**Kick-off: unmanned surface vessel, 7 m**

We watch and survey coastal sites for clients, and crewed boats eat our margin. We want our own crewless vessel, about 7 m long, to motor out, moor on station and keep watch. We will build six a year, run them and repair them ourselves. It is a mid-priced product: cost matters, but a boat lost or towed home costs more.

**Duty**
- 40 nautical miles at 5 knots without recharging.
- Four weeks on station, finding its own energy, and 48 hours of full watch with no sun or wind.
- Several sites allow no fuel aboard.
- Payload 150 kg, held by M10 bolts.

**Limits**
- Road width 2.55 m; storage bay 8 m long.
- 1,500 kg with payload; draught under 0.8 m.

**Loads**
- Plating to ISO 12215-5.
- 3 g on everything aboard; wind 25 m/s.
- 5 kN along any mooring cleat; a person (1 kN) on any hatch.
- Running aground ahead with one boat weight on the lowest point must not open the hull.
- It must float with any one compartment flooded.

**It must carry**
- Our 610 mm radar, 7.3 kg, on four M10 on a 160 mm square, its scanner at least 1.6 m above water.
- Two cameras, at least 2 m above water.
- Our weather sensor, with a 1 inch, 14-thread socket.
- The inlet for our 58 V, 50 A shore charger, which has two pilot contacts.

**Safety**
- A button outside and a radio command must each stop all driven or spinning machinery outside the hull. Lights, bilge pumps and radio stay on.
- Outside fittings to IP67.

Our yard cuts, forms, welds, machines, laminates and paints, and does its own electrical work. Local firms supply castings, mouldings, rubber, coatings and circuit boards; marine equipment comes from the trade.

## Design

Heights are above the skeg's tip, the lowest point; water stands at 670 mm. Places along the hull are from the transom.

**1. Four weeks of watch sets the energy supply.** Radar, cameras, radio, computers and lights draw about 140 W, or 3.4 kWh a day and 94 kWh in four weeks. Batteries alone, at 42 kg per 5.1 kWh, would weigh 770 kg and break the mass limit. Sun alone would need about 1,100 W of panels, some 6 m², which would cover the hatches. I combine 420 W of panels (two of 165 W on the sloping sides, two of 45 W forward) with a 420 W wind turbine. At three full hours of sun the panels give 1.3 kWh a day, so the turbine must average about 90 W.

**2. Two battery banks.** Four 51.2 V, 100 Ah modules drive the boat (20.5 kWh). Two 25.6 V, 200 Ah modules feed the watch (10.2 kWh). An energy monitor sets what a two-way converter passes between them, so a long watch need not drain the way home. All six stand in one bay aft of the middle, just above the waterline.

**3. A hull from flat plate.** A laminated hull needs a plug and moulds, which six boats a year hardly repay. Steel at 3 mm weighs 23.6 kg/m² against 13.3 for 5 mm aluminium. So every shell surface unrolls flat and is cut, rolled and welded from aluminium 5083, whose welds yield at 125 MPa. Frames, covers and tightly bent pieces are 5052, which yields at only 65 MPa when welded.
- Keel 6 mm, bottom 5, sides and transom 4, deck 3.
- Frames in the battery bay stand 650 mm apart. At 9.7 kPa the bottom between them sees 0.5 × 0.0097 × 645² / 5² = 81 MPa, against a design stress of 112. The largest panel, aft, is estimated at about 100.
- Three bulkheads make four compartments: steering, batteries, payload and fore peak.

**4. A fixed pod instead of a shaft line or a steering pod.** An inboard motor needs a long shaft and a stern gland; a steering pod must twist its heavy phase cables. A fixed pod has neither. Its frameless motor gives 25 N m at 2,300 rpm, 6 kW, and turns a 260 mm propeller without gears. The 930 N thrust goes into a 6205 bearing, good for roughly 8,000 h at full power. Two lip seals with grease between them run on a ground land.

**5. Aground, the strut yields before the hull.** One boat weight on the skeg, payload included, is 12.3 kN.
- At the strut's upper weld: 12.3 kN × 466 mm / 52 cm³ = 110 MPa, against 125. The pad is 5052, so the fillet, whose size is still to be specified, needs an 8 mm leg on it: 110 × 4 / 8 = 55 MPa, against 65.
- The pod's pad bolts metal to metal, over an O-ring, to a 17 mm doubler in the keel. Two 150 × 6 girders beside the doubler are estimated at 45 MPa, against 65.
- The cables rise in a welded tube to 766 mm, above the water, so a flooded pod does not flood the hull.

**6. Steering torque.** I take 1,200 N on the rudder blade. With its centre of pressure at 40 % of the 282 mm chord, 53 mm behind the stock, that asks for 64 N m. The 2 kN screw actuator has a 160 mm lever amidships and 124 mm at the worse end of travel, so it gives 320 and 248 N m. The screw locks itself and needs no brake. The 30 mm stainless stock sees 1,200 N × 264 mm / 2.65 cm³ = 120 MPa at the middle of the lower bush, against a yield of 205.

**7. Radar and cameras high, rotor far from them.** The mast stands forward and the turbine on the aft arch, 3.5 m away.
- The mast weighs about 32 kg, centred 1.1 m above its foot. At 3 g that is 1.04 kN m. A bare 90 × 4 tube would see 47 MPa at its foot weld. A heel with a 50 mm bore sees 16, so the heel takes the weld and the tube is bonded over its 240 mm spigot. A 25 m/s wind adds about 0.4 kN m, which makes 22 MPa, against 65 for the 5052 foot.
- The turbine pole carries 520 N at the rotor axis: 446 N m / 4.05 cm³ = 110 MPa in stainless tube. Turbine and pole, 9 kg together, add 48 at 3 g: 158 in all, against 205.

**8. Hatches and payload.**
- Folded 3 mm covers have 60 × 5 ribs. A person over one rib of the aft hatch gives 298 N m / 5.5 cm³ = 54 MPa, against 65, counting 150 mm of plate with the rib.
- Foam gaskets are 6 mm thick and close to 4.
- The payload sole is a 700 mm wide channel on two frames, with M10 clearance holes. Spread over it, 150 kg at 3 g gives about 30 MPa in the channel as a whole; the 4 mm sheet between its edges bends more.

**9. One stop circuit.** Button and radio each open two channels, each with a force-guided relay. In series these feed the main contactor, motor enable, steering, radar and the coil that holds the turbine's brake off. With that coil dead, the generator is shorted. This slows the rotor but can't hold it still in a wind, so before release the turbine needs a mechanical brake that can, set by a spring and held off by the same circuit through two more slip rings. Its coil will add to the 140 W of the watch. Three things have to be worked out with the turbine's maker: the torque that stops and holds the rotor in a 25 m/s wind, the coil's draw, and a place for the brake, as hub and generator stand 3 mm apart and the shaft ends in its rear bearing. The model still lacks this brake and its two slip rings. Lights, pumps and radio have other feeds.

**10. Cables and hoses.**
- Propulsion runs in 35 mm² cable up to the motor controller and 25 mm² from there to the pod. Long leads lie on trays through the battery bay and cross bulkheads in sealed transits.
- Exposed leads enter through IP68 glands; others enter under bedded flanges.
- Each compartment has a pump. Its hose rises through a vented loop at least 660 mm above the water, so it cannot siphon back.

**Making, at six boats a year**
- Plate: laser-cut, then rolled or folded where the shape asks for it. No piece needs its own die or mould.
- Tube, angle and box section: sawn, then drilled or bent where needed.
- Shafts, caps, bushes and round mast fittings: turned. Tiller and pod pad: milled.
- Gaskets and rub rails: cut from sheet or slab.
- After welding: bore the rudder bush seats in line, face both pod seats, bore the pod housing, and drill deck and sides through the fittings they take. Welding would pull these out of true.
- Bought: motor, controllers, actuator, batteries, turbine, panels, sensors, pumps, lights and deck gear.

**Assembly**
1. Weld frames, girders, bulkheads, doubler and rudder tube to the keel; then bottom, transom and sides.
2. Weld on deck, casing sides, shoulders and arches. Machine, leak-test and paint.
3. Fit pumps, transits and steering gear through the hatches, and the rudder from below.
4. Build the pod on the bench and bolt it up from inside.
5. Lower in power panel, electronics box and batteries; lay the cables.
6. Fit panels, rails and fenders; step the dressed mast.
7. Fit antennas and turbine, close the covers, then mount the compass and shut the arches' hand holes.

For service, the pod comes off ashore by six bolts, once its cables are freed. Mast and poles unbolt at their feet.

**Check against the brief**
- Road width 2.55 m: met, 2.51 over the rub rails, with the turbine's pole taken off for the road; left on, its blades can swing out to 2.56. Storage 8 m: met, 7.04.
- Mass 1,500 kg: met by estimate, 1,250 with payload; to be weighed.
- Draught 0.8 m: met by calculation, about 0.67 light and some 15 mm more with payload; to be confirmed afloat.
- 40 miles at 5 knots: to be tested. At an assumed 2 kW and 90 % of the bank, 46 miles.
- 48 hours without sun or wind: met by calculation, 10.2 kWh / 140 W = 73 h.
- Four weeks on station: to be tested; it depends on wind.
- ISO 12215-5 plating: to be confirmed by the full calculation; by estimate the worst bottom panel sees about 100 of the 112 MPa allowed.
- 3 g and 25 m/s wind: met by calculation for the mast's heel and the turbine pole; the other mountings are to be tested.
- Payload 150 kg on M10 bolts: the bolt grid is there; 3 g is to be tested, because of the bending in the sole's sheet. The sole's aft 300 mm overhangs and takes light gear only.
- Cleat 5 kN: about 30 MPa in the bars under a bow cleat; the plate round it and the stern cleats are to be tested. Person on a hatch: met over a rib of the aft hatch, whose ribs are the longest; the skin between ribs is to be tested.
- Grounding: met by calculation straight ahead, given the 8 mm fillet of section 5. The rudder's tip is only 10 mm above the skeg's and may be damaged; a shorter blade is to be worked out before release.
- One compartment flooded: to be tested; estimated waterline 860 mm.
- Radar 1.6 m: met, about 1.83 to the scanner's lower edge with payload aboard. Cameras 2 m: met, about 2.2.
- Radar bolts, weather sensor's thread and charger inlet: met, built to the sizes and ratings given. No fuel aboard: met.
- Stops: missed for the turbine, whose rotor is slowed but not held, until it has the brake of section 9; all stops are to be tested at launch. IP67: met by the rating of the cameras, stop button, isolators and charge inlet; to be confirmed with the suppliers for the rest, such as lights, horn, aerials, compass, weather sensor, radar and turbine. The two deck vents rely on floats that shut under water.
- Cost: not costed; parts and yard hours have to be added up before release.

Weak spots: one motor and one rudder, with no spare, where the operator must still choose between the risk of a tow and a second drive; mast and turbine shade the radar astern, which asks for a place at the masthead or the operator's leave for a blind sector; the pumps stand on 24 mm bases and leave at least that depth of water in the bilge, which I accept.

design.py (build123d, millimetres) builds the pieces and their assembly, and ends with product, the parts list, where each made piece names the folder of its shop programs. Its other words: bodies: what moves as one, the first standing still; joins: how the copies of a body hold; joints: a tree, each at 0 in the pose drawn; holds_by: the pair that keeps a setting, or hand, or load; loops: pins that close a linkage; cables: drawn only; order: each copy with the way it comes from, and how far; show: about six seconds of the product at work; carries: the load of its use; yearly: how many are made in a year; spec: the ratings, loads, sizes and flows of such a product; drives: what moves each axis; tools: tool points with their payload; balances: it walks, flies, swims or balances. Part 1 of 6:

FILE: design.py
"""Unmanned surface vessel, 7 m. x runs forward from the transom, y to port, z up from the tip of the skeg; the water stands at z = 670."""
import math
from collections import defaultdict
from contextlib import contextmanager
from functools import cache

from build123d import *


# ================================================================ sizes
# ---- hull and deck
# The shell and the pod's strut are 5083-H111, welded with 5183 wire; frames, covers and tightly bent pieces are 5052
HULL_T, BOTTOM_T, KEEL_T, DECK_T, FRAME_T = 4, 5, 6, 3, 3
STEM_X, KEEL_Z, CASING_Z = 6930, 500, 1690
AFT_BULKHEAD_X, STEP_X, FORE_BULKHEAD_X = 1400, 3930, 5420  # four watertight compartments
MAIN_BULKHEAD_X = STEP_X - FRAME_T - 0.2
TRANSOM_X = 2  # it stands just inside the ends of the plating
FRAME_X = {"A": 2050, "B": 2700, "C": 3350, "D": 4500, "E": 5154, "F": 6080}  # the mast stands between E and the fore bulkhead
RING_T, FRAME_DEPTH, FLOOR_DEPTH, LIMBER_D = 5, 70, 95, 50  # the ring frames: thickness, depth at the sides, and least depth from keel to chine
FLOOR_Z, BAY_FLOOR_Z = 650, 730  # tops of the floors under the payload sole and in the battery bay
KEEL_RUN, KEEL_R, KEEL_RISE, FOREFOOT_R = 5450, 6000, 11, 110
FOREFOOT_RUN = (STEM_X - KEEL_RUN - FOREFOOT_R - (KEEL_R - FOREFOOT_R) * math.sin(math.radians(KEEL_RISE))) / math.cos(math.radians(KEEL_RISE))
# A developable surface: a point on it, its ruling, its heading there, and its legs aft and forward (a length, or a radius and an angle)
SIDE = ((2200, 1225, 1110), (-0.15, 0.12, 1), -1, [(9500, 14.5), 900], [1600, (4500, -25.2), 2200])
BOTTOM = ((3000, 100, KEEL_Z), (-1.934, 1, 0.204), 0, [2500], [1215, (1585, -17.3), 8, (310, -56.3), 8, (11200, -1.2), 1000])  # under water
KEEL = ((0, 0, KEEL_Z), (0, 1, 0), 0, [200], [KEEL_RUN, (KEEL_R, -KEEL_RISE), FOREFOOT_RUN, (FOREFOOT_R, KEEL_RISE - 90), 1200])
CASING_SIDE = ((1650, 1226, 1122), (0, 1, -0.95), 0, [(6000, -16), 600], [2600])
SHOULDER = ((STEP_X, 1192, 1146), (0.3, 1, -0.63), -1.2, [900], [60, (10000, 10.8), 1900])
TOP = ((2300, 0, CASING_Z), (0, 1, 0), 0, [130, (150, -16.6), 2600], [1320, (300, 4.7), 1785, (300, 2.3), 1800])
GIRDER, GIRDER_WALL, GIRDER_R, GIRDER_Y, GIRDER_SLEEVE = 40, 3, 4, (150, 500), (16, 3.5)
TRAY_Y, TRAY_L, TRAY_W, TRAY_H, TRAY_T = 700, 2100, 110, 30, 2  # the cable trays lie on top of the floors
SOLE_X, SOLE_L, SOLE_W = 4750, 1100, 700  # payload sole
PUMP_X, PUMP_BASE, PUMP_BASE_H, PUMP_SPOUT_Z, LOOP_R = (1150, 3130, 4090, 5525), (130, 22), 24, 24, 30  # a pump in each compartment; width and foot of its base
TRANSIT_Z, PEAK_PORT_Z = 840, 1050  # heights of the cable transits, and of the way into the fore peak
DECK_BEAM, DECK_BEAM_OUT = (100, 6), 12  # depth and thickness of the bars round the aft hatch, and how far outside its opening they stand
ANODE_Y, ANODE_Z, ANODE_BOLTS, ANODE_PAD = 300, 605, 80, (150, 56, 15)
VENT_X, VENT_Y, VENT_D = 1880, 470, 100  # under the aft arch, between the power panel and the batteries
# The steering compartment and the fore peak breathe into the vented bays through a membrane high in their bulkheads
BREATHER_Z, BREATHER_THREAD, BREATHER_STEM, BREATHER_NUT = 1410, (32, 1.5), 10, (41, 6)  # M32 x 1.5 to EN 60423; across flats and height of the lock nut

# ---- rub rail and fenders
RAIL_LINE = [(10, 1018), (800, 1072), (1400, 1102), (2170, 1117), (3430, 1136), (4000, 1153), (5000, 1206), (6000, 1280), (STEM_X - 15, 1356)]
RAIL_H, RAIL_T = 76, 25
STRIP_H, STRIP_T, STRIP_DROP, RAIL_SCREW_X = 24, 3, 48, range(70, 6800, 350)
FENDER_W, FENDER_D, FENDER_L, FENDER_BACK, FENDER_BORE, FENDER_HOLES = 80, 64, 600, 14, 32, [(x, 12) for x in (-200, 0, 200)]
RAIL_HOLE, STRIP_HOLE, RAIL_PILOT, FENDER_HOLE, FENDER_WELL = 6.5, 6, 4.4, 7, 18
STEM_RAIL_L, STEM_RAIL_PITCH = 200, 120  # the rail goes on across the stem, between the fenders
FENDER_Y, FENDER_Z, FENDER_LEAN = 134, 1055, 2.3
GRILLE_W, GRILLE_H, GRILLE_T, GRILLE_BAR, GRILLES = 150, 112, 2, 18, ((2225, 875), (3425, 900))  # blind plates

# ---- covers: place along the deck, length, width, height, taper, corner radius of the opening, flange, ribs, pitch of the ribs
# The aft hatch lies with its length athwartships
COVERS = {"Casing cover": (2867, 1318, 1130, 338, 18, 140, 36, 3, 275), "Fore hatch": (4420, 1410, 610, 78, 5, 50, 28, 4, 282), "Aft hatch": (680, 1640, 1190, 70, 5, 50, 28, 5, 272)}
COVER_T, COVER_R, COVER_RIM_T, COVER_RIB, LATCH_W = 3, 6, 5, (60, 5), 26
LATCH_GAP, LATCH_SLOT, LATCH_DOG = 0.5, 8, 32  # room between a rim and the posts round it, travel of a latch in its slots, and the reach of its dog
LATCHES = {"Fore hatch": ((-580, 0, 580), (-160, 160), (-90,)), "Aft hatch": ((-560, 0, 560), (-350, 350), (-90, 90))}  # places along a side and along an end, and the ends that have them
GASKET_T, GASKET_SET, SPACER_D = 6, 4, 10  # soft closed-cell EPDM, drawn down by a third onto spacers
BEDDING, COAMING_H, COAMING_IN = 0.05, 40, 24

# ---- arches
ARCH_W, ARCH_T, ARCH_TOP, ARCH_R, ARCH_DEPTH = 320, 3, 1985, 290, 70
ARCH_X = {"Fore": STEP_X - ARCH_W / 2, "Aft": 1840}
ARCH_FOOT_Y, ARCH_LEAN = 1161, 12.7
ARCH_INNER = {"Fore": (1070, ARCH_LEAN, ARCH_R - ARCH_DEPTH), "Aft": (810, 11, 45)}  # the inner skin's foot, lean and radius
PAD_D, PAD_T, FOOT_T, POLE_PCD, POLE_CABLE_D = 120, 15, 8, 88, 30
POLE_X, POLE_Z = 40, ARCH_TOP + PAD_T + FOOT_T
POLE_BACKING_W, POLE_BACKING_IN = 140, 24  # its width, and how far inboard of the pole its middle lies
TURBINE_Y, TURBINE_POLE = 710, (48.3, 2.6, 2740)  # the turbine's collar takes a 48 to 50 mm pole
WEATHER_Y, WEATHER_POLE = -610, (42.4, 2, 2460)
MOUNT_THREAD = (25.4, 25.4 / 14)  # marine antenna mount, 1 inch, 14 threads
ARM_D, ARM_WALL, ARM_R, ARM_RISE, ARM_REACH, ARM_TOP, ARM_FOOT = 16, 2, 32, 125, 108, 225, 5

# ---- solar panels: length, width, depth, cells along and across
SIDE_PANEL, DECK_PANEL = (1200, 770, 35, 12, 6), (500, 570, 25, 4, 4)
PANEL_X, PANEL_UP, PANEL_GAP, DECK_PANEL_X, HATCH_PANEL_X, DECK_PANEL_GAP = 2740, 424, 12, 5700, 4370, 4
PANEL_BOX_IN = 110  # from a panel's end to its terminal box
ANGLE_LEG, ANGLE_T, ANGLE_L, ANGLE_HOLE, HATCH_ANGLE_LEG, HATCH_ANGLE_HOLE = 30, 3, 30, 21, 40, 24

# ---- mast
MAST_X, MAST_D, MAST_WALL, MAST_TOP = 5290, 90, 4, 4000
TOPMAST_D, TOPMAST_WALL, TOPMAST_TOP, REDUCER_H, REDUCER_DEPTH = 60, 3, 4410, 10, 40
MAST_FOOT, MAST_FOOT_T, MAST_BACKING_T, MAST_BOLTS, MAST_CABLE_D = 220, 20, 12, 170, 50
HEEL_TOP, HEEL_SPIGOT, HEEL_SPIGOT_D = 1762, 240, MAST_D - 2 * MAST_WALL - 0.4  # a thick heel takes the weld, and the tube is bonded over its spigot
TOPMAST_LUG, TOPMAST_LUG_Z = (100, 26, 12), 4315
RADAR_X, RADAR_Z, RADAR_D, RADAR_H, RADAR_BOLTS, SHELF_T = 355, 2426, 610, 220, 160, 6  # four M10 on a 160 mm square
KNEE_H, KNEE_X, KNEE_LIP = 162, (185, 380), 35  # its depth, its reach below and above, and the upright part of its front
SLEEVE, SLEEVE_WALL, SLEEVE_R, SLEEVE_Z, SLEEVE_H = 100, 4.9, 8, 2910, 180
BRACKET_W, BRACKET_H, BRACKET_X, BRACKET_T = 46, 50, 62, 3
RADIO_Z, RADIO_H, SECTOR_Z, SECTOR_H, EAR = 3275, 175, 3950, 810, 22

# ---- pod drive, along its axis from the housing's nose
POD_X, POD_Z, POD_D, POD_L, POD_BORE, POD_STEP, SPIGOT_L = 935, 220, 156, 260, 140, 134, 26
STACK, WINDING, STATOR_BORE, ROTOR_D, ROTOR_SEAT = (90, 190), 20, 84, 82, 32
TAIL_END, TAIL_D, SEAL_LAND, SEAL_W = 353.5, 72, 22, 7  # the cap runs up to the hub, and keeps line off the seals
INNER_SEAL, OUTER_SEAL = (35, 319), (40, 337)  # diameter and place; the room between them is packed with grease
CAP_SCREW_Z, RING_Z, RING_CORD, GROOVE_W, GROOVE_DEPTH = 8, 20, 3, 4, 2.3
RELIEF, RELIEF_L, LEAD_IN_END = 3, 12, 15.5  # each bore is this much wider over its screw holes, so that the O-ring passes them untouched
PROP_D, PROP_PITCH, PROP_SEAT, PROP_HUB, SHAFT_END, CROSS_PIN_Z = 260, 150, 18, (355, 412), 441, 359  # it takes 25 N m at 2300 rpm, and gives 930 N
ROTOR_KEY, RETAINER_D, RETAINER_T, RETAINER_PCD, ENCODER_Z, ENCODER_HOLES = (10, 8, 70, 5), 82, 4, 66, 30, ((38, -12), (38, 12))
PROBE_HOLES = ((-54, -12), (-54, 12))
STRUT, STRUT_T, STRUT_NOSE, POD_CABLE_X, POD_CABLE_D = (32, 130, 10), 4, 18, 62, 30  # a foil: its entry angle, radius and tail angle
# The doubler is let into the keel plate. It and the pad are faced after welding, and are bolted metal to metal over an O-ring.
POD_PAD, POD_PAD_R, POD_PAD_T, POD_PAD_X, DOUBLER_T, DOUBLER_PROUD = (290, 150), 20, 23, POD_X - 115, 17, 5
POD_SEAT_Z = KEEL_Z - KEEL_T - DOUBLER_PROUD
POD_PAD_Z, POD_CABLE_AT = POD_SEAT_Z - POD_PAD_T, (POD_X - POD_CABLE_X - POD_PAD_X, 0)
POD_BOLTS, POD_BOLT_DEPTH = [(x, y) for x in (-120, 0, 120) for y in (-55, 55)], 17  # M8 through 9 mm holes into blind threads
POD_RING, POD_RING_R, POD_RING_CORD, POD_GROOVE = (270, 130), 15, 4, (5.4, 3.1)  # the O-ring's middle line, round all seven holes; width and depth of its groove
POD_GIRDER, POD_LIMBERS, POD_LIMBER_D, HOSE_HOLE_D = (150, 6), (640, 1020, 1340), 30, 44  # depth and thickness; places of the limber holes
CABLE_TUBE, SKEG_T = (48, 5, 260), 8  # the tube stands on the doubler, and ends above the water
GLAND_THREAD, GLAND_DEPTH, GLAND_H = (40, 1.5), 22, 42  # M40 x 1.5 to EN 60423
GLAND_WAYS = [(10, -3.2, -5.6), (10, -3.2, 5.6), (10, 6.4, 0), (4, 5.2, 9), (4, 5.2, -9)]  # three phases, encoder and leak probe: diameter and place
TAIL_SEAT = POD_L - SPIGOT_L

# ---- steering
BLADE, BLADE_T, BLADE_Z, BLADE_NOSE, RIB_T = (35, 105, 5), 2, (10, 489.6), 60, 5
RUDDER_TUBE_D, RUDDER_TUBE_BORE, RUDDER_TUBE_Z, BUSH_D, BUSH_L, BUSH_FLANGE = 60, 36, (KEEL_Z - KEEL_T, 790), 40, 40, 4
STEERING_FLOOR_X, SHELF_Z, SHELF_Y, STEERING_SHELF_T = 600, 775, (-560, 200), 12
TILLER_L, TILLER_T, TILLER_W, TILLER_HUB, TILLER_Z, TILLER_KEY = 160, 55, 40, 60, 794, (8, 7, 50, 4)
RUDDER_X, STOCK_D, STOCK_Z = 300, 30, (230, TILLER_Z + TILLER_T - 2)
TILLER_KEY_Z, BRIDGE_T = TILLER_Z + 26, 4
SENSOR_MAGNET = (10, 5)  # magnetised across its diameter, so that its field turns with the stock
DIMPLE_D, DIMPLE_DEPTH, DIMPLE_Z = 9, 2, TILLER_Z + TILLER_T / 2  # the set screw stands in it, so that the rudder can't drop
POST_D, POST_R, STOP_ANGLE, HELM = 40, 110, 38, 35
POST_ANGLE = STOP_ANGLE + math.degrees(math.asin((TILLER_W + POST_D) / 2 / POST_R))
STOP_POSTS = [(POST_R * math.cos(math.radians(POST_ANGLE)), s * POST_R * math.sin(math.radians(POST_ANGLE))) for s in (-1, 1)]
ACTUATOR_L, EYE_D, EYE_H, PIN_D, WASHER_T, EYE_WASHER_T = 480, 40, 21, 16, 2.5, 3
PIN_SEAT, PIN_HOLE = 20, 42  # depths of the pin's plain seat and of the M10 under it
POST_H = TILLER_Z + TILLER_T - SHELF_Z

# ---- wind turbine, from the point where its two axes cross; the tail lies along +x
HUB_Z, BLADE_R, HUB_X, BLADE_ANGLE = 2865, 575, -135, 10

# ---- supply and electronics
BATTERY, BATTERY_X, BATTERY_Y, BED_T, STRAP_W, STRAP_FOOT = (270, 520, 220), 2560, 325, 3, 40, 45
BANK_L = 3 * BATTERY[0] + 0.2
STRAP_T, STRAP_R, STRAP_BAR = 5, 7, (30, 3, 4)  # the bar along its top is a box section: size, wall and corner radius
STRAP_PAD, STRAP_PAD_SET = (200, 10), 7  # length and thickness of the foam under the straps, and what it is squeezed to
STRAP_H, STRAP_BAR_L = BATTERY[2] + STRAP_PAD_SET + STRAP_T, round(BANK_L)
STRAP_BOLT_X = BANK_L / 2 + STRAP_PAD_SET + STRAP_T + STRAP_FOOT - 16
POWER_PANEL, POWER_PANEL_Z, HAT_H, HAT_FOOT, HAT_T = (900, 540), 1060, 28, 32, 3
BOX, BOX_Z, BOX_T, BOX_RIM, BOX_RIM_T, CHASSIS = (560, 420, 140), 1170, 3, 20, 6, (470, 330, 22, 2)
BOARD, BOARD_AT, BOARD_HOLES, STANDOFF_L = (220, 140, 1.6), (115, -82), [(x, y) for x in (-104, 14, 104) for y in (-64, 64)], 10
TRANSIT_WAYS = [(-55 + 22 * k, 0) for k in range(6)]
# A cased unit: width, height, depth, fins, terminals, and its place on the panel or chassis
POWER_UNITS = {
    "Solar controller": (116, 130, 60, 6, 5, [(-365, 165), (-205, 165), (-45, 165)]), "Turbine controller": (150, 142, 82, 8, 5, [(135, 165)]),
    "Charge converter": (150, 130, 70, 8, 5, [(335, 165)]), "Fuse block": (130, 60, 36, 0, 5, [(-355, 35), (-175, 35), (-10, -28)]), "Service busbar": (280, 36, 24, 0, 12, [(90, 35)]),
    "Service fuse": (70, 44, 36, 0, 2, [(-160, -50), (-380, -50), (-270, -50), (340, 40), (-350, -225)]), "Main fuse": (80, 44, 40, 0, 2, [(-350, -150)]),
    "Sense fuse": (40, 30, 30, 0, 2, [(-240, -150)]),
    "Contactor": (70, 70, 75, 0, 4, [(-135, -150)]), "Precharge unit": (100, 50, 45, 0, 4, [(-135, -228)]), "Charge contactor": (64, 60, 55, 0, 4, [(340, -55)]),
    "Motor controller": (240, 150, 85, 12, 8, [(85, -150)]), "Shunt": (130, 44, 34, 0, 4, [(340, -150), (180, -28)])}
BOX_UNITS = {
    "Mission computer": (160, 130, 65, 10, 3, [(-135, 90)]), "Autopilot": (110, 90, 30, 0, 8, [(40, 105)]), "Network switch": (80, 110, 35, 0, 4, [(175, 100)]),
    "Modem": (90, 90, 30, 0, 4, [(-170, -70)]), "Radio stop": (60, 70, 30, 0, 3, [(-55, -70)])}
# These stand on bulkheads: the place is the bulkhead, y, z, and the way that its face looks
WALL_UNITS = {
    "Switching module": (200, 120, 60, 0, 11, [("Aft", -660, 1150, 1), ("Main", 640, 1150, -1)]), "AIS transponder": (140, 100, 50, 0, 4, [("Main", 640, 1330, -1)]),
    "Bus block": (210, 44, 30, 0, 10, [("Main", 640, 980, -1)]), "Bus supply": (90, 50, 36, 0, 2, [("Main", 890, 980, -1)]), "Bilge panel": (160, 100, 50, 0, 8, [("Main", 890, 1170, -1)]),
    "Energy monitor": (200, 120, 50, 0, 12, [("Aft", 660, 1150, 1)]), "Turbine brake": (90, 70, 70, 0, 3, [("Aft", 700, 1330, 1)]), "Mast switch": (180, 120, 60, 0, 6, [("Fore", 250, 1200, -1)])}
UNITS = {**POWER_UNITS, **BOX_UNITS, **WALL_UNITS}

# ---- small fittings stand on a flange, held by 4.8 mm tapping screws
FLANGE_T, SCREW_CLEAR, SCREW_PILOT = 5, 5.2, 3.8
CLEAR, CLINCH_HOLE, STANDOFF_D, SINK_D = {5: 5.5, 6: 6.6, 8: 9, 10: 11, 12: 13.5}, 8.7, 4.2, 11.2  # clearance holes; seats of an M6 blind clinch nut, an M3 standoff, an ISO 10642 M5
LEAD_HOLE_D, ARCH_HOLE_D, PLUG_HOLE_D, HAND_HOLE_D, SEAL_RING_T = 14, 60, 24, 206, 1  # the plug hole passes an N or M12 plug
# Every lead that pierces the outside in the open has an IP68 gland to EN 60423: thread, across flats, height and the cable that it grips
LEAD_GLANDS, LEAD_GLAND_PITCH, LEAD_GLAND_STEM, GLAND_NUT = {"Cable gland": (16, 19, 25, 8), "Small gland": (12, 15, 22, 6)}, 1.5, 10, (22, 5)
LEAD_GLAND_D = LEAD_GLANDS["Cable gland"][0]
ARCH_OPENING, ARCH_PANEL, ARCH_PANELS = (200, 140), (240, 180), {"Fore": (-620, 0, 650), "Aft": (-560, 0, 580)}  # hand holes under the crowns
CLEAT_PITCH, BACKING, CARLING = 100, (150, 50, 15), (440, 50, 6)  # backing and carlings
COMPASS_BOLTS = (150, 70)  # four M8 from below


def corners(w, h):
    return [(x * w / 2, y * h / 2) for x in (-1, 1) for y in (-1, 1)]


def circle_of(count, d, first=0):
    return [(d / 2 * math.cos(a), d / 2 * math.sin(a)) for a in (math.radians(first + 360 * k / count) for k in range(count))]


def pair(pitch):
    return [(-pitch / 2, 0), (pitch / 2, 0)]


def unit_holes(w, h):
    return corners(w + 18, h - 20) if h > 50 else pair(w + 18)


PATTERN = {
    "GNSS antenna": circle_of(3, 116, 90), "Whip antenna": circle_of(3, 48), "Rod antenna": circle_of(3, 56), "Patch antenna": pair(96),
    "Arm foot": circle_of(3, 48), "Lamp post": pair(120), "Horn": pair(88), "Work light": pair(76), "Sidelight": [(0, -44), (0, 44)], "Stop button": corners(62, 62), "Isolator": corners(66, 66),
    "Pad eye": pair(66), "Charge inlet": circle_of(4, 104, 45), "Vent": circle_of(4, 170, 45), "Bilge outlet": circle_of(3, 46), "Bilge pump": corners(104, 50), "Hatch latch": pair(36),
    "Side grille": corners(GRILLE_W - GRILLE_BAR, GRILLE_H - GRILLE_BAR), "Cable transit": corners(150, 40), "Camera box": corners(66, SLEEVE_H - 20), "Rudder sensor": pair(76),
    "Inspection port": circle_of(6, 230), "Vented loop": [(0, -10), (0, -70)], "Daylight sensor": pair(54), "Deck gland": pair(64),
    "Arch panel": [(x * (ARCH_PANEL[0] / 2 - 10), y * (ARCH_PANEL[1] / 2 - 10)) for x in (-1, 0, 1) for y in (-1, 1)],
    "Radio unit": [(0, -RADIO_H / 2 - EAR), (0, RADIO_H / 2 + EAR)], "Sector antenna": [(0, -SECTOR_H / 2 - EAR), (0, SECTOR_H / 2 + EAR)],
    **{name: unit_holes(*sizes[:2]) for name, sizes in UNITS.items()}}

# ---- turned pieces: (diameter, z) round the half section; a third number is the radius of the arc that leads there
HOUSING_OUT = [(POD_D - 1, 0), (POD_D, 0.5), (POD_D, POD_L - 0.5), (POD_D - 1, POD_L)]
HOUSING_IN = [(POD_BORE + RELIEF + 1, 0), (POD_BORE + RELIEF, 0.5), (POD_BORE + RELIEF, RELIEF_L), (POD_BORE, LEAD_IN_END), (POD_BORE, STACK[1]), (POD_STEP, STACK[1]),
              (POD_STEP, POD_L - LEAD_IN_END), (POD_STEP + RELIEF, POD_L - RELIEF_L), (POD_STEP + RELIEF, POD_L - 0.5), (POD_STEP + RELIEF + 1, POD_L)]
NOSE_OUT = [(0, -POD_D / 2), (POD_D, 0, POD_D / 2), (POD_BORE + RELIEF - 0.3, 0), (POD_BORE + RELIEF - 0.3, RELIEF_L - 0.5), (POD_BORE - 0.08, LEAD_IN_END - 0.5),
            (POD_BORE - 0.08, SPIGOT_L - 1), (POD_BORE - 2, SPIGOT_L)]
NOSE_IN = [(0, 4), (40, 4), (40, 11.6), (47, 11.6), (47, SPIGOT_L - 0.5), (48, SPIGOT_L)]  # seat for a 6204, which floats
TAIL_OUT = [(POD_STEP - 2, TAIL_SEAT), (POD_STEP - 0.08, TAIL_SEAT + 1), (POD_STEP - 0.08, POD_L - LEAD_IN_END + 0.5), (POD_STEP + RELIEF - 0.3, POD_L - RELIEF_L + 0.5),
            (POD_STEP + RELIEF - 0.3, POD_L), (POD_D, POD_L), (POD_D, POD_L + 6), (TAIL_D, TAIL_END, 150)]
TAIL_IN = [(53, TAIL_SEAT), (52, TAIL_SEAT + 0.5), (52, TAIL_SEAT + 15), (44, TAIL_SEAT + 15), (44, POD_L), (30, POD_L),  # seat for a 6205, which takes the thrust
           (30, INNER_SEAL[1]), INNER_SEAL, (INNER_SEAL[0], INNER_SEAL[1] + SEAL_W + 1), (INNER_SEAL[0] + 1, INNER_SEAL[1] + SEAL_W + 2.5), (INNER_SEAL[0] + 1, OUTER_SEAL[1]),
           OUTER_SEAL, (OUTER_SEAL[0], OUTER_SEAL[1] + SEAL_W + 1), (OUTER_SEAL[0] + 1, OUTER_SEAL[1] + SEAL_W + 2.5), (OUTER_SEAL[0] + 1, TAIL_END)]
SHAFT_OUT = [(19, 10), (20.01, 10.5), (20.01, SPIGOT_L), (26, SPIGOT_L), (27, SPIGOT_L + 0.5), (27, ENCODER_Z + 8), (ROTOR_SEAT - 1, ENCODER_Z + 8), (ROTOR_SEAT - 0.02, ENCODER_Z + 8.5),
             (ROTOR_SEAT - 0.02, STACK[1]), (40, STACK[1]), (40, STACK[1] + 10), (31, STACK[1] + 10), (31, TAIL_SEAT), (25.01, TAIL_SEAT), (25.01, 254), (SEAL_LAND, 257),
             (SEAL_LAND, PROP_HUB[0] - 5), (SEAL_LAND - 1, PROP_HUB[0] - 3), (PROP_SEAT - 0.04, PROP_HUB[0] - 3), (PROP_SEAT - 0.04, PROP_HUB[1] - 5.5), (PROP_SEAT - 1, PROP_HUB[1] - 5),
             (12, PROP_HUB[1] - 5), (12, SHAFT_END - 1.2), (9.6, SHAFT_END)]
SHAFT_GROOVES = [(30.3, STACK[0] - 1.6, STACK[0]), (23.9, TAIL_SEAT + 15, TAIL_SEAT + 16.3), (9.4, PROP_HUB[1] - 5, PROP_HUB[1] - 1)]  # DIN 471 rings of 32 and 25, thread relief
TUBE_L = RUDDER_TUBE_Z[1] - RUDDER_TUBE_Z[0]
RUDDER_TUBE_IN = [(BUSH_D + 1, 0), (BUSH_D, 1), (BUSH_D, BUSH_L + 2), (RUDDER_TUBE_BORE, BUSH_L + 2), (RUDDER_TUBE_BORE, TUBE_L - BUSH_L - 8), (BUSH_D, TUBE_L - BUSH_L - 8), (BUSH_D, TUBE_L - 1), (BUSH_D + 1, TUBE_L)]
BUSH_OUT = [(BUSH_D - 1, -BUSH_L), (BUSH_D + 0.08, -BUSH_L + 1.5), (BUSH_D + 0.08, 0), (56, 0), (56, BUSH_FLANGE)]  # blade and tiller keep the two bushes in
BUSH_IN = [(STOCK_D + 1.3, -BUSH_L), (STOCK_D + 0.3, -BUSH_L + 0.5), (STOCK_D + 0.3, BUSH_FLANGE - 0.5), (STOCK_D + 1.3, BUSH_FLANGE)]  # room for the press and for swelling
PIN_GRIP = EYE_WASHER_T + EYE_H + 0.3
PIN_OUT = [(8, -PIN_SEAT - 16), (10, -PIN_SEAT - 15), (10, -PIN_SEAT), (PIN_D - 0.65, -PIN_SEAT), (PIN_D - 0.05, 0.3 - PIN_SEAT), (PIN_D - 0.05, PIN_GRIP), (26, PIN_GRIP), (26, PIN_GRIP + 6), (24, PIN_GRIP + 7)]
PIN_RELIEF, PIN_FLATS = (7.8, -PIN_SEAT - 3, -PIN_SEAT), 22
REDUCER_OUT = [(MAST_D - 2 * MAST_WALL - 1.4, -REDUCER_DEPTH), (MAST_D - 2 * MAST_WALL - 0.4, 1 - REDUCER_DEPTH), (MAST_D - 2 * MAST_WALL - 0.4, 0), (MAST_D, 0), (MAST_D, 3), (MAST_D - 14, REDUCER_H)]
REDUCER_IN = [(40, -REDUCER_DEPTH), (40, -30), (TOPMAST_D + 0.4, -30), (TOPMAST_D + 0.4, REDUCER_H - 1), (TOPMAST_D + 2.4, REDUCER_H)]
HEEL_OUT = [(MAST_D, HEEL_TOP), (HEEL_SPIGOT_D, HEEL_TOP), (HEEL_SPIGOT_D, HEEL_TOP + HEEL_SPIGOT - 4), (HEEL_SPIGOT_D - 3, HEEL_TOP + HEEL_SPIGOT)]
MAST_CAP_OUT = [(TOPMAST_D - 2 * TOPMAST_WALL - 1.4, -15), (TOPMAST_D - 2 * TOPMAST_WALL - 0.4, -14), (TOPMAST_D - 2 * TOPMAST_WALL - 0.4, 0), (TOPMAST_D, 0), (TOPMAST_D, 4), (24, 14), (20, 55), (12, 60)]
STALK_L = 160
STALK_OUT = [(37, -15), (38, -14), (38, 0), (WEATHER_POLE[0], 0), (WEATHER_POLE[0], 6), (MOUNT_THREAD[0], 26), (MOUNT_THREAD[0], STALK_L - 1.5), (MOUNT_THREAD[0] - 3, STALK_L)]
STALK_BORE, STALK_RELIEF = 17, (22.6, STALK_L - 28, STALK_L - 24)  # the bore passes an M12 plug

# ================================================================ ways of drawing
LOW, CUT = (Align.CENTER, Align.CENTER, Align.MIN), Mode.SUBTRACT
PORT, STARBOARD = 1, -1


def rod(d, z0, z1, at=((0, 0),), mode=Mode.ADD):
    with Locations(*((x, y, z0) for x, y in at)):
        Cylinder(d / 2, z1 - z0, align=LOW, mode=mode)


def block(w, h, z0, z1, r=0, at=((0, 0),), mode=Mode.ADD, taper=0):
    face = Face.make_rect(w, h)
    face = face.fillet_2d(r, face.vertices()) if r else face
    with Locations(*((x, y, z0) for x, y in at)):
        add(Solid.extrude_taper(face, (0, 0, z1 - z0), taper) if taper else Solid.extrude(face, (0, 0, z1 - z0)), mode=mode)


def revolved(outside, inside=None, mode=Mode.ADD):
    """A body of revolution about z."""
    points = [*outside, *(inside[::-1] if inside else [(0, outside[-1][1]), (0, outside[0][1])])]
    edges = []
    for a, b in zip(points, points[1:] + points[:1]):
        p, q = Vector(a[0] / 2, 0, a[1]), Vector(b[0] / 2, 0, b[1])
        if len(b) > 2 and p != q:
            bulge = (q - p).cross(Vector(0, -1, 0)).normalized() * (b[2] - math.sqrt(max(b[2] ** 2 - (q - p).length ** 2 / 4, 0)))
            edges.append(Edge.make_three_point_arc(p, (p + q) / 2 + bulge, q))
        elif p != q:
            edges.append(Edge.make_line(p, q))
    add(Solid.revolve(Face(Wire(edges)), 360, Axis.Z), mode=mode)


def outline(points, radii=0):
    """A flat polygon with rounded corners: one radius, or one for each corner."""
    face = Face(Wire.make_polygon(points))
    for point, radius in zip(points, radii if isinstance(radii, (list, tuple)) else [radii] * len(points)):
        if radius:
            face = face.fillet_2d(radius, [face.vertices().sort_by_distance(Vector(point))[0]])
    return face


def legs_to_edges(start, heading, legs):
    """A tangent chain of straights and arcs in the plane, and its end."""
    point, way, edges = Vector(start), Vector(1, 0).rotate(Axis.Z, heading), []
    for leg in legs:
        if isinstance(leg, tuple):
            radius, angle = leg
            centre = point + way.rotate(Axis.Z, math.copysign(90, angle)) * radius
            middle, end = (centre + (point - centre).rotate(Axis.Z, angle * k) for k in (0.5, 1))
            edges.append(Edge.make_three_point_arc(point, middle, end))
            way = way.rotate(Axis.Z, angle)
        else:
            end = point + way * leg
            edges.append(Edge.make_line(point, end))
        point = end
    return edges, point


def folded(points, t, radius=None):
    """The section of a bent strip: points lie on its middle, radius is the inner one."""
    points, radius = [Vector(p) for p in points], (radius or t) + t / 2
    ways = [(b - a).normalized() for a, b in zip(points, points[1:])]
    turns = [0, *(math.degrees(math.atan2(a.cross(b).Z, a.dot(b))) for a, b in zip(ways, ways[1:])), 0]
    setback = [radius * math.tan(math.radians(abs(a) / 2)) for a in turns]
    flats = [(b - a).length - setback[k] - setback[k + 1] for k, (a, b) in enumerate(zip(points, points[1:]))]
    sides = []
    for off in (t / 2, -t / 2):
        legs = [leg for flat, a in zip(flats, turns[1:]) for leg in [flat] + [(radius - math.copysign(1, a) * off, a)] * bool(a)]
        start = points[0] + ways[0].rotate(Axis.Z, 90) * off
        sides.append((start, *legs_to_edges(start, math.degrees(math.atan2(ways[0].Y, ways[0].X)), legs)))
    (a, left, b), (c, right, d) = sides
    return Face(Wire([*left, Edge.make_line(b, d), *right, Edge.make_line(c, a)]))


def channel(w, h, t):
    """A U that stands on its web: outside sizes."""
    return folded([((t - w) / 2, h), ((t - w) / 2, t / 2), ((w - t) / 2, t / 2), ((w - t) / 2, h)], t)


def hat(w, h, foot, t, radius=None):
    """A top hat that stands on its feet: w inside, h over all."""
    x = (w + t) / 2
    return folded([(-x - t / 2 - foot, t / 2), (-x, t / 2), (-x, h - t / 2), (x, h - t / 2), (x, t / 2), (x + t / 2 + foot, t / 2)], t, radius)


def band(w, h, t, radius):
    """A strip bent round to a frame of these outside sizes, with its welded seam in one side."""
    x, y = (w - t) / 2, (h - t) / 2
    return folded([(0.05, y), (x, y), (x, -y), (-x, -y), (-x, y), (-0.05, y)], t, radius)


def half_foil(entry, radius, tail):
    """One flank of a foil, from its nose along +x."""
    nose, crest = legs_to_edges((0, 0), entry, [(radius, -entry - tail)])
    return [*nose, Edge.make_line(crest, (crest.X + crest.Y / math.tan(math.radians(tail)), 0))]


def foil(*sizes):
    flank = half_foil(*sizes)
    return Face(Wire([*flank, *(e.mirror(Plane.XZ) for e in flank)]))


def inside_of(surface, inward, out=0, reach=9000):
    """All that lies on the inner side of a developable surface, or of one that stands off it by out."""
    origin, ruling, heading, aft, fore = surface
    normal = Vector(ruling).normalized()
    plane = Plane(origin, x_dir=Vector(1, 0, 0) - normal * normal.X, z_dir=normal)
    start = Vector(0, -inward * out).rotate(Axis.Z, heading)
    aft, fore = ([(leg[0] + out, leg[1]) if isinstance(leg, tuple) else leg for leg in legs] for legs in (aft, fore))
    (back, a), (ahead, b) = legs_to_edges(start, heading + 180, aft), legs_to_edges(start, heading, fore)
    far = inward * reach / 3
    section = Face(Wire([*back, *ahead, *Wire.make_polygon([b, (b.X, far), (a.X, far), a], close=False).edges()])).clean()
    return Solid.extrude((plane * section).moved(Pos(normal * -reach)), normal * 2 * reach)


def slab(x0, x1):
    return Solid.make_box(x1 - x0, 3000, 2000, Plane((x0, -1500, 0)))


@cache
def moulded_form():
    """The room inside the plating: every shell plate lies on one of its faces."""
    form = slab(0, STEM_X + 50) & inside_of(KEEL, -1) & inside_of(TOP, 1)
    for surface in (SIDE, BOTTOM):
        half = inside_of(surface, -1)
        form = form & half & half.mirror(Plane.XZ)
    for surface, x0, x1 in ((CASING_SIDE, -10, STEP_X), (SHOULDER, STEP_X, STEM_X + 50)):
        waste = slab(x0, x1) - inside_of(surface, 1)
        form = form - waste - waste.mirror(Plane.XZ)
    return form.solid()


def faces_on(surface, side=0):
    """The faces of the moulded form that carry this surface's rulings, on one side or along the middle."""
    ruling = Vector(surface[1][0], surface[1][1] * (side or 1), surface[1][2]).normalized()
    ruled = [f for f in moulded_form().faces() if all(abs(f.normal_at(v).dot(ruling)) < 1e-4 for v in f.vertices())]
    return [f for f in ruled if (f.center().Y * side > 1 if side else abs(f.center().Y) < 1) and min(abs(f.center().X - x) for x in (0, STEP_X)) > 1]


def plating(faces, thickness):
    """A plate of even thickness on these faces, with edges square to it, as it is cut flat and rolled."""
    return Solid.thicken(Shell(faces) if len(faces) > 1 else faces[0], thickness)


def station(x, thickness=FRAME_T):
    """The largest flat plate that stands inside the hull from x forward."""
    aft, fore = ((moulded_form() & Face.make_rect(4000, 5000, Plane.YZ.offset(x + dx))).face().moved(Pos(-dx, 0, 0)) for dx in (0, thickness))
    return (aft & fore).face()


def facing(point, normal, along=(1, 0, 0)):
    """A place whose z is this normal and whose x points most nearly along."""
    normal = Vector(normal).normalized()
    return Location(Plane(point, x_dir=Vector(along) - normal * normal.dot(Vector(along)), z_dir=normal))


def seat(start, way, lift, along=(1, 0, 0), form=None):
    """The place where a line meets the plating, lifted by its thickness."""
    point, normal = min((form or moulded_form()).find_intersection_points(Axis(start, way)), key=lambda hit: (hit[0] - Vector(start)).length)
    normal = normal if normal.dot(Vector(way)) < 0 else -normal
    return facing(point + normal * lift, normal, along)


def on_deck(x, y, along=(1, 0, 0)):
    return seat((x, y, 3000), (0, 0, -1), DECK_T, along)


def on_side(x, z, side):
    return seat((x, side * 2000, z), (0, -side, 0), HULL_T)


def casing_z(y):
    """The height of the casing's flat side, outside the plate."""
    (_, y0, z0), (_, _, slope) = CASING_SIDE[:2]
    return z0 + slope * (y - y0) + DECK_T * math.hypot(1, slope)


def rail_edge(drop):
    return Edge.make_spline([Vector(x, 0, z - drop) for x, z in RAIL_LINE])


def rail_band(side, drop, height, out, thickness):
    """A strip that follows the sheer, standing off the moulded side by out."""
    top, bottom = rail_edge(drop), rail_edge(drop + height)
    ribbon = Face(Wire([top, Edge.make_line(top @ 1, bottom @ 1), bottom, Edge.make_line(bottom @ 0, top @ 0)]))
    inside = Solid.extrude(ribbon, (0, 1500, 0)) & inside_of(SIDE, -1, out)
    strip = plating([f for f in inside.faces() if f.normal_at().Y > 0.7], thickness)
    return strip if side == PORT else strip.mirror(Plane.XZ)


def arch_line(foot_y, lean, top, lift=0):
    """An arch from foot to foot, as (y, z)."""
    z = casing_z(foot_y) + lift
    y = foot_y - (top - z) * math.tan(math.radians(lean))
    return [(-foot_y, z), (-y, top), (y, top), (foot_y, z)]


def arch_skin(which, inner):
    foot_y, lean, radius = ARCH_INNER[which] if inner else (ARCH_FOOT_Y, ARCH_LEAN, ARCH_R - ARCH_T)
    slope, tilt = -CASING_SIDE[1][2], math.radians(lean)
    lift = ARCH_T / 2 * (slope * math.cos(tilt) + math.sin(tilt))  # its inboard corner stands on the casing
    return folded(arch_line(foot_y, lean, ARCH_TOP - ARCH_T / 2 - ARCH_DEPTH * inner, lift), ARCH_T, radius)


def drill(host, side=0):
    """The holes that the fittings on this plate need."""
    tools = [Solid.make_cylinder(d / 2, depth + 1, Plane((0, 0, -depth))).moved(at) for at, d, depth in HOLES[host] if at.position.Y * side >= 0]
    if tools:
        add(tools, mode=CUT)


def cover_holes(name):
    _, length, width, _, _, _, flange, *_ = COVERS[name]
    x, y = length / 2 + flange - 9, width / 2 + flange - 9
    rows = lambda half: [(half - 60) * (2 * k / (count := round(half / 160)) - 1) for k in range(round(half / 160) + 1)]
    return [] if name in LATCHES else [(u, s * y) for u in rows(x) for s in (-1, 1)] + [(s * x, v) for v in rows(y) for s in (-1, 1)]


def cover_corner(name):
    return COVERS[name][5]


def cover_ribs(name):
    count, pitch = COVERS[name][-2:]
    return [(pitch * (k + 0.5 - count / 2), 0) for k in range(count)]


@cache
def cover_form(name):
    """The room inside a cover, above its rim."""
    _, length, width, height, taper, *_ = COVERS[name]
    with BuildPart() as form:
        block(length, width, COVER_RIM_T, height - COVER_T, taper=taper)
        fillet(form.edges().group_by(Axis.Z)[-1].filter_by(Axis.X), COVER_R)
    return form.part


def openings(name):
    """The cut-outs under a cover, as (x, length, width); the main bulkhead parts that of the fore hatch."""
    x, length, width = COVERS[name][:3]
    length, width = (size - 2 * COAMING_IN - 16 for size in (length, width))
    if name != "Fore hatch":
        return [(0, length, width)]
    ends = ((-length / 2, STEP_X - x - 40), (STEP_X - x + 40, length / 2))
    return [((a + b) / 2, b - a, width) for a, b in ends]


# ================================================================ hull, deck and arches
def shell_plate(host, faces, thickness, side=0):
    with BuildPart() as plate:
        add(plating(faces, thickness))
        drill(host, side)
    return plate.part


def make_keel_plate():
    with BuildPart() as plate:
        add(shell_plate("Keel plate", [f for f in faces_on(KEEL) if f.normal_at().Z < 0.01], KEEL_T))
        block(POD_PAD[0] + 0.2, POD_PAD[1] + 0.2, KEEL_Z - KEEL_T, KEEL_Z, POD_PAD_R + 0.1, [(POD_PAD_X, 0)], CUT)  # for the pod's doubler
    return plate.part


def make_bottom_plate(side):
    return shell_plate("Bottom plate", faces_on(BOTTOM, side), BOTTOM_T, side)


def make_side_plate(side):
    return shell_plate("Side plate", faces_on(SIDE, side), HULL_T, side)


def make_casing_side(side):
    return shell_plate("Casing side", faces_on(CASING_SIDE, side), DECK_T, side)


def make_shoulder(side):
    return shell_plate("Shoulder", faces_on(SHOULDER, side), DECK_T, side)


def make_transom():
    return make_bulkhead("Transom", TRANSOM_X, HULL_T)


def make_deck_plate():
    with BuildPart() as deck:
        add(plating([f for f in faces_on(TOP) if f.normal_at().Z > 0.1], DECK_T))
        for name, at in COVER_AT.items():
            with Locations(at):
                for x, length, width in openings(name):
                    block(length, width, -10, 5, cover_corner(name) - COAMING_IN, [(x, 0)], CUT)
        drill("Deck plate")
    return deck.part


def make_bulkhead(name, x, thickness=FRAME_T):
    with BuildPart() as bulkhead:
        extrude(station(x, thickness), thickness, dir=(1, 0, 0))
        drill(name)
    return bulkhead.part


def floor_holes(x, hole_y=110, hole_z=85):
    with Locations(facing((x - 1, 0, KEEL_Z), (1, 0, 0), (0, 1, 0))):
        rod(LIMBER_D, 0, RING_T + 2, [(0, 0 if x < KEEL_RUN else 55)], CUT)
        rod(70, 0, RING_T + 2, [(-hole_y, hole_z), (hole_y, hole_z)] if x < KEEL_RUN else [(0, 130)], CUT)


def make_frame(letter):
    """A ring whose floor runs level until it is FLOOR_DEPTH deep, and then rises with the bottom to the chine."""
    x, plate = FRAME_X[letter], station(FRAME_X[letter], RING_T)
    knuckles = sorted({(round(abs(v.Y)), round(v.Z)) for v in plate.vertices()}, key=lambda p: p[1])
    sheer, crown = max(knuckles), knuckles[-1]
    chine = next(p for p in knuckles if p[0] > 0.75 * sheer[0])
    floor_z = BAY_FLOOR_Z if x < STEP_X else FLOOR_Z if x < KEEL_RUN else FLOOR_Z + 120
    foot = max(y for y in range(0, 1300, 10) if plate.is_inside((x, y, floor_z - FLOOR_DEPTH)))
    half = [(foot, floor_z), (chine[0] - FRAME_DEPTH, chine[1] + FLOOR_DEPTH), (sheer[0] - FRAME_DEPTH - 10, sheer[1] - 35), (crown[0] - 25, crown[1] - FRAME_DEPTH)]
    with BuildPart() as frame:
        extrude(plate, RING_T, dir=(1, 0, 0))
        extrude(Plane.YZ.offset(x) * outline(half + [(-y, z) for y, z in half[::-1]], 20), RING_T, dir=(1, 0, 0), mode=CUT)
        for middle, length, width, *_ in COVERS.values():
            if abs(x - middle) < length / 2:
                block(20, width - 2 * COAMING_IN, 1200, 1800, 0, [(x, 0)], CUT)
        if x < STEP_X:  # the girders are welded into these notches, flush with the floor
            block(20, GIRDER + 0.2, floor_z - GIRDER, floor_z + 1, 0, [(x, s * y) for y in GIRDER_Y for s in (PORT, STARBOARD)], CUT)
        floor_holes(x)
    return frame.part


def make_steering_floor():
    with BuildPart() as floor:
        extrude(station(STEERING_FLOOR_X), FRAME_T, dir=(1, 0, 0))
        split(bisect_by=Plane.XY.offset(SHELF_Z - STEERING_SHELF_T), keep=Keep.BOTTOM)
        floor_holes(STEERING_FLOOR_X, 320, 150)
    return floor.part


def make_pod_girder():
    """A plate on edge beside the pod's doubler, from the steering floor to the aft bulkhead; z = 0 is the keel."""
    aft, (depth, thickness) = STEERING_FLOOR_X + FRAME_T, POD_GIRDER
    with BuildPart() as girder:
        with BuildSketch(Plane.XZ):
            with Locations((aft, 0)):
                Rectangle(AFT_BULKHEAD_X - aft, depth, align=Align.MIN)
            with Locations(*((x, 0) for x in POD_LIMBERS)):
                Circle(POD_LIMBER_D / 2, mode=CUT)
            with Locations((PUMP_X[0], PUMP_BASE_H + PUMP_SPOUT_Z)):
                Circle(HOSE_HOLE_D / 2, mode=CUT)
        extrude(amount=thickness / 2, both=True)
    return girder.part


def make_anode_pad():  # the transom closes its two threads, so that no bolt goes through the hull
    with BuildPart() as pad:
        block(*ANODE_PAD[:2], 0, ANODE_PAD[2], 24)
        rod(8, 0, ANODE_PAD[2], pair(ANODE_BOLTS), CUT)
    return pad.part


DECK_GIRDER_Y, DECK_BEAM_X = (size / 2 + DECK_BEAM_OUT for size in openings("Aft hatch")[0][1:])


def make_deck_girder():
    """A flat bar on edge under the aft deck, from the transom to the aft bulkhead; its ends stand plumb."""
    slope, (depth, thickness) = math.radians(-TOP[3][1][1]), DECK_BEAM
    aft, fore = ((x - COVERS["Aft hatch"][0]) / math.cos(slope) for x in (TRANSOM_X + HULL_T + 0.02, AFT_BULKHEAD_X - 0.02))
    back = depth * math.tan(slope)
    with BuildPart() as girder:
        extrude(Plane.XZ * outline([(aft, 0), (fore, 0), (fore - back, -depth), (aft - back, -depth)]), thickness / 2, both=True)
    return girder.part


def make_deck_beam():
    with BuildPart() as beam:
        block(DECK_BEAM[1], 2 * DECK_GIRDER_Y - DECK_BEAM[1], -DECK_BEAM[0], 0)
    return beam.part


def make_steering_shelf():
    with BuildPart() as shelf:
        aft, fore = TRANSOM_X + HULL_T, STEERING_FLOOR_X + 10
        block(fore - aft, SHELF_Y[1] - SHELF_Y[0], -STEERING_SHELF_T, 0, 8, [((aft + fore) / 2 - RUDDER_X, sum(SHELF_Y) / 2)])
        rod(RUDDER_TUBE_D + 0.4, -STEERING_SHELF_T, 0, mode=CUT)
        rod(160, -STEERING_SHELF_T, 0, [(-120, -ANODE_Y)], CUT)  # hand hole
    return shelf.part


BAY_L, BAY_X = MAIN_BULKHEAD_X - AFT_BULKHEAD_X - FRAME_T, (MAIN_BULKHEAD_X + AFT_BULKHEAD_X + FRAME_T) / 2
GIRDER_HOLES = [(BATTERY_X - BAY_X + s * STRAP_BOLT_X, 0) for s in (-1, 1)]

def make_girder():
    with BuildPart() as girder:
        with BuildSketch(Plane.YZ):
            RectangleRounded(GIRDER, GIRDER, GIRDER_R)
            RectangleRounded(GIRDER - 2 * GIRDER_WALL, GIRDER - 2 * GIRDER_WALL, GIRDER_R - GIRDER_WALL, mode=CUT)
        extrude(amount=BAY_L / 2, both=True)
        rod(GIRDER_SLEEVE[0] + 0.2, -GIRDER, GIRDER, GIRDER_HOLES, CUT)
    return girder.part


def make_girder_sleeve():  # it takes the strap bolt's squeeze
    return tube(*GIRDER_SLEEVE, -GIRDER / 2, GIRDER / 2)


def make_cable_tray():
    with BuildPart() as tray:
        extrude(Plane.YZ * channel(TRAY_W, TRAY_H, TRAY_T), TRAY_L / 2, both=True)
        rod(10, 0, TRAY_T, [(x, y) for x in range(-1000, 1001, 250) for y in (-22, 22)], CUT)  # for cable ties
    return tray.part


def make_payload_sole():
    with BuildPart() as sole:
        extrude(Plane.YZ * channel(SOLE_W, 50, HULL_T), SOLE_L / 2, both=True)
        rod(CLEAR[10], 0, HULL_T, [(x, y) for x in range(-500, 501, 200) for y in (-250, 0, 250)], CUT)  # a grid for M10 payload bolts
    return sole.part


def make_pump_base():
    with BuildPart() as base:
        extrude(Plane.XZ * hat(PUMP_BASE[0], PUMP_BASE_H, PUMP_BASE[1], HAT_T), 45, both=True)
        rod(SCREW_PILOT, 0, 30, PATTERN["Bilge pump"], CUT)
    return base.part


def make_coaming(name):
    with BuildPart() as coaming:
        extrude(band(*(size - 2 * COAMING_IN for size in COVERS[name][1:3]), DECK_T, cover_corner(name) - COAMING_IN + 10), COAMING_H, dir=(0, 0, 1))
    return coaming.part


def make_cover(name):
    """The top and the two long sides, folded from one plate."""
    skin = [f for f in cover_form(name).faces() if f.normal_at().Z > 0 and abs(f.normal_at().X) < 0.01]
    with BuildPart() as cover:
        add(plating(skin, COVER_T))
        for at, d, _ in HOLES[name]:
            x, y, _ = (COVER_AT[name].inverse() * at).position
            rod(d, COVERS[name][3] - COVER_T, COVERS[name][3], [(x, y)], CUT)
    return cover.part


def make_cover_end(name):
    with BuildPart() as end:
        add(plating([cover_form(name).faces().sort_by(Axis.X)[-1]], COVER_T))
    return end.part


def make_cover_rim(name):
    _, length, width, _, _, _, flange, *_ = COVERS[name]
    with BuildPart() as rim:
        block(length + 2 * flange, width + 2 * flange, 0, COVER_RIM_T, 6)
        block(length - 8, width - 8, 0, COVER_RIM_T, 3, mode=CUT)
        if cover_holes(name):
            rod(7, 0, COVER_RIM_T, cover_holes(name), CUT)
    return rim.part


def make_cover_rib(name):
    """A flat bar on edge across the cover, clear of its bends; in a low cover its ends are cut back over the coaming."""
    _, _, width, height, taper, *_ = COVERS[name]
    top, (depth, thickness) = height - COVER_T, COVER_RIB
    side = lambda z: (width / 2 - (z - COVER_RIM_T) * math.tan(math.radians(taper)), z)
    low = max(top - depth, COAMING_H)
    half = [(side(top)[0] - 8, top), side(top - 8), side(low)] + [(width / 2 - COAMING_IN - 10, low), (width / 2 - COAMING_IN - 70, top - depth)] * (low > top - depth)
    with BuildPart() as rib:
        extrude(Plane.YZ * outline(half + [(-y, z) for y, z in half[::-1]]), thickness / 2, both=True)
    return rib.part


def make_cover_gasket(name):
    _, length, width, _, _, _, flange, *_ = COVERS[name]
    with BuildPart() as gasket:
        block(length + 2 * flange, width + 2 * flange, 0, GASKET_T, 4)
        block(length + 10, width + 10, 0, GASKET_T, 20, mode=CUT)
        if cover_holes(name):
            rod(SPACER_D, 0, GASKET_T, cover_holes(name), CUT)
    return gasket.part


def make_arch_skin(which, inner=False):
    with BuildPart() as skin:
        extrude(Plane.YZ.offset(ARCH_X[which]) * arch_skin(which, inner), ARCH_W / 2, both=True)
        drill(f"{which} arch {'lining' if inner else 'skin'}")
        if inner:
            block(*ARCH_OPENING, ARCH_TOP - ARCH_DEPTH - ARCH_T, ARCH_TOP - ARCH_DEPTH, 20, [(ARCH_X[which], y) for y in ARCH_PANELS[which]], CUT)
    return skin.part


def make_arch_panel():
    with BuildPart() as panel:
        block(*ARCH_PANEL, 0, ARCH_T, 10)
        rod(SCREW_CLEAR, 0, ARCH_T, PATTERN["Arch panel"], CUT)
    return panel.part


def make_arch_cheek(which, end):
    """The flat front (end 1) or back (-1) of an arch, between its two skins."""
    top_y = ARCH_INNER[which][0] - 100
    with BuildSketch() as shape:
        Polygon(*[(s * y, z) for s in (1, -1) for y, z in [(top_y, casing_z(top_y)), (1200, casing_z(1200)), (1200, 2100)][::s]], align=None)
        add([arch_skin(which, False), arch_skin(which, True)], mode=CUT)
        with Locations(*((s * y, casing_z(y)) for s in (1, -1) for y in (ARCH_FOOT_Y, ARCH_INNER[which][0]))):
            Circle(6, mode=CUT)  # room for the fillet welds at the feet, which fill these corners
    between = next(f for f in shape.faces() if f.is_inside((0, ARCH_TOP - ARCH_DEPTH / 2)))
    with BuildPart() as cheek:
        extrude(Plane.YZ.offset(ARCH_X[which] + end * ARCH_W / 2) * between, ARCH_T, dir=(-end, 0, 0))
        drill(f"{which} arch {'front' if end > 0 else 'back'}")
    return cheek.part


def make_rub_rail(side):
    with BuildPart() as rail:
        add(rail_band(side, 0, RAIL_H, HULL_T, RAIL_T))
        drill("Rub rail", side)
    return rail.part


def make_rail_strip(side):
    with BuildPart() as strip:
        add(rail_band(side, STRIP_DROP, STRIP_H, HULL_T + RAIL_T, STRIP_T))
        drill("Rail strip", side)
    return strip.part


def make_stem_rail():
    """y = 0 is the line of its screws."""
    with BuildPart() as rail:
        block(STEM_RAIL_L, RAIL_H, 0, RAIL_T, 0, [(0, STRIP_DROP + (STRIP_H - RAIL_H) / 2)])
        rod(RAIL_HOLE, 0, RAIL_T, pair(STEM_RAIL_PITCH), CUT)
    return rail.part


def make_stem_strip():
    with BuildPart() as strip:
        block(STEM_RAIL_L, STRIP_H, 0, STRIP_T, 2)
        rod(STRIP_HOLE, 0, STRIP_T, pair(STEM_RAIL_PITCH), CUT)
    return strip.part


def fender_section():
    """A hollow D, its back on z = 0."""
    with BuildSketch() as section:
        add(outline([(-FENDER_W / 2, 0), (FENDER_W / 2, 0), (FENDER_W / 2, FENDER_D), (-FENDER_W / 2, FENDER_D)], [0, 0, 26, 26]))
        with Locations((0, FENDER_BACK + FENDER_BORE / 2)):
            RectangleRounded(FENDER_BORE + 12, FENDER_BORE, 10, mode=CUT)
    return section.face()


def make_stem_fender():
    with BuildPart() as fender:
        extrude(Plane.YZ * fender_section(), FENDER_L / 2, both=True)
        rod(FENDER_HOLE, 0, FENDER_BACK + 1, FENDER_HOLES, CUT)
        rod(FENDER_WELL, FENDER_BACK + 10, FENDER_D, FENDER_HOLES, CUT)
    return fender.part


def make_side_grille():
    with BuildPart() as grille:
        block(GRILLE_W, GRILLE_H, 0, GRILLE_T, 5)
        block(GRILLE_W - 44, 6, 0, GRILLE_T, 2.5, [(0, 16 * k) for k in range(-2, 3)], CUT)
        rod(SCREW_CLEAR, 0, GRILLE_T, PATTERN["Side grille"], CUT)
    return grille.part


def make_grille_bar():
    with BuildPart() as bar:
        block(GRILLE_W, GRILLE_BAR, 0, GRILLE_T, 5)
        rod(SCREW_CLEAR, 0, GRILLE_T, pair(GRILLE_W - GRILLE_BAR), CUT)
    return bar.part


def make_cleat_backing():
    with BuildPart() as backing:
        block(*BACKING[:2], 0, BACKING[2], 8)
        rod(10, 0, BACKING[2], pair(CLEAT_PITCH), CUT)
    return backing.part
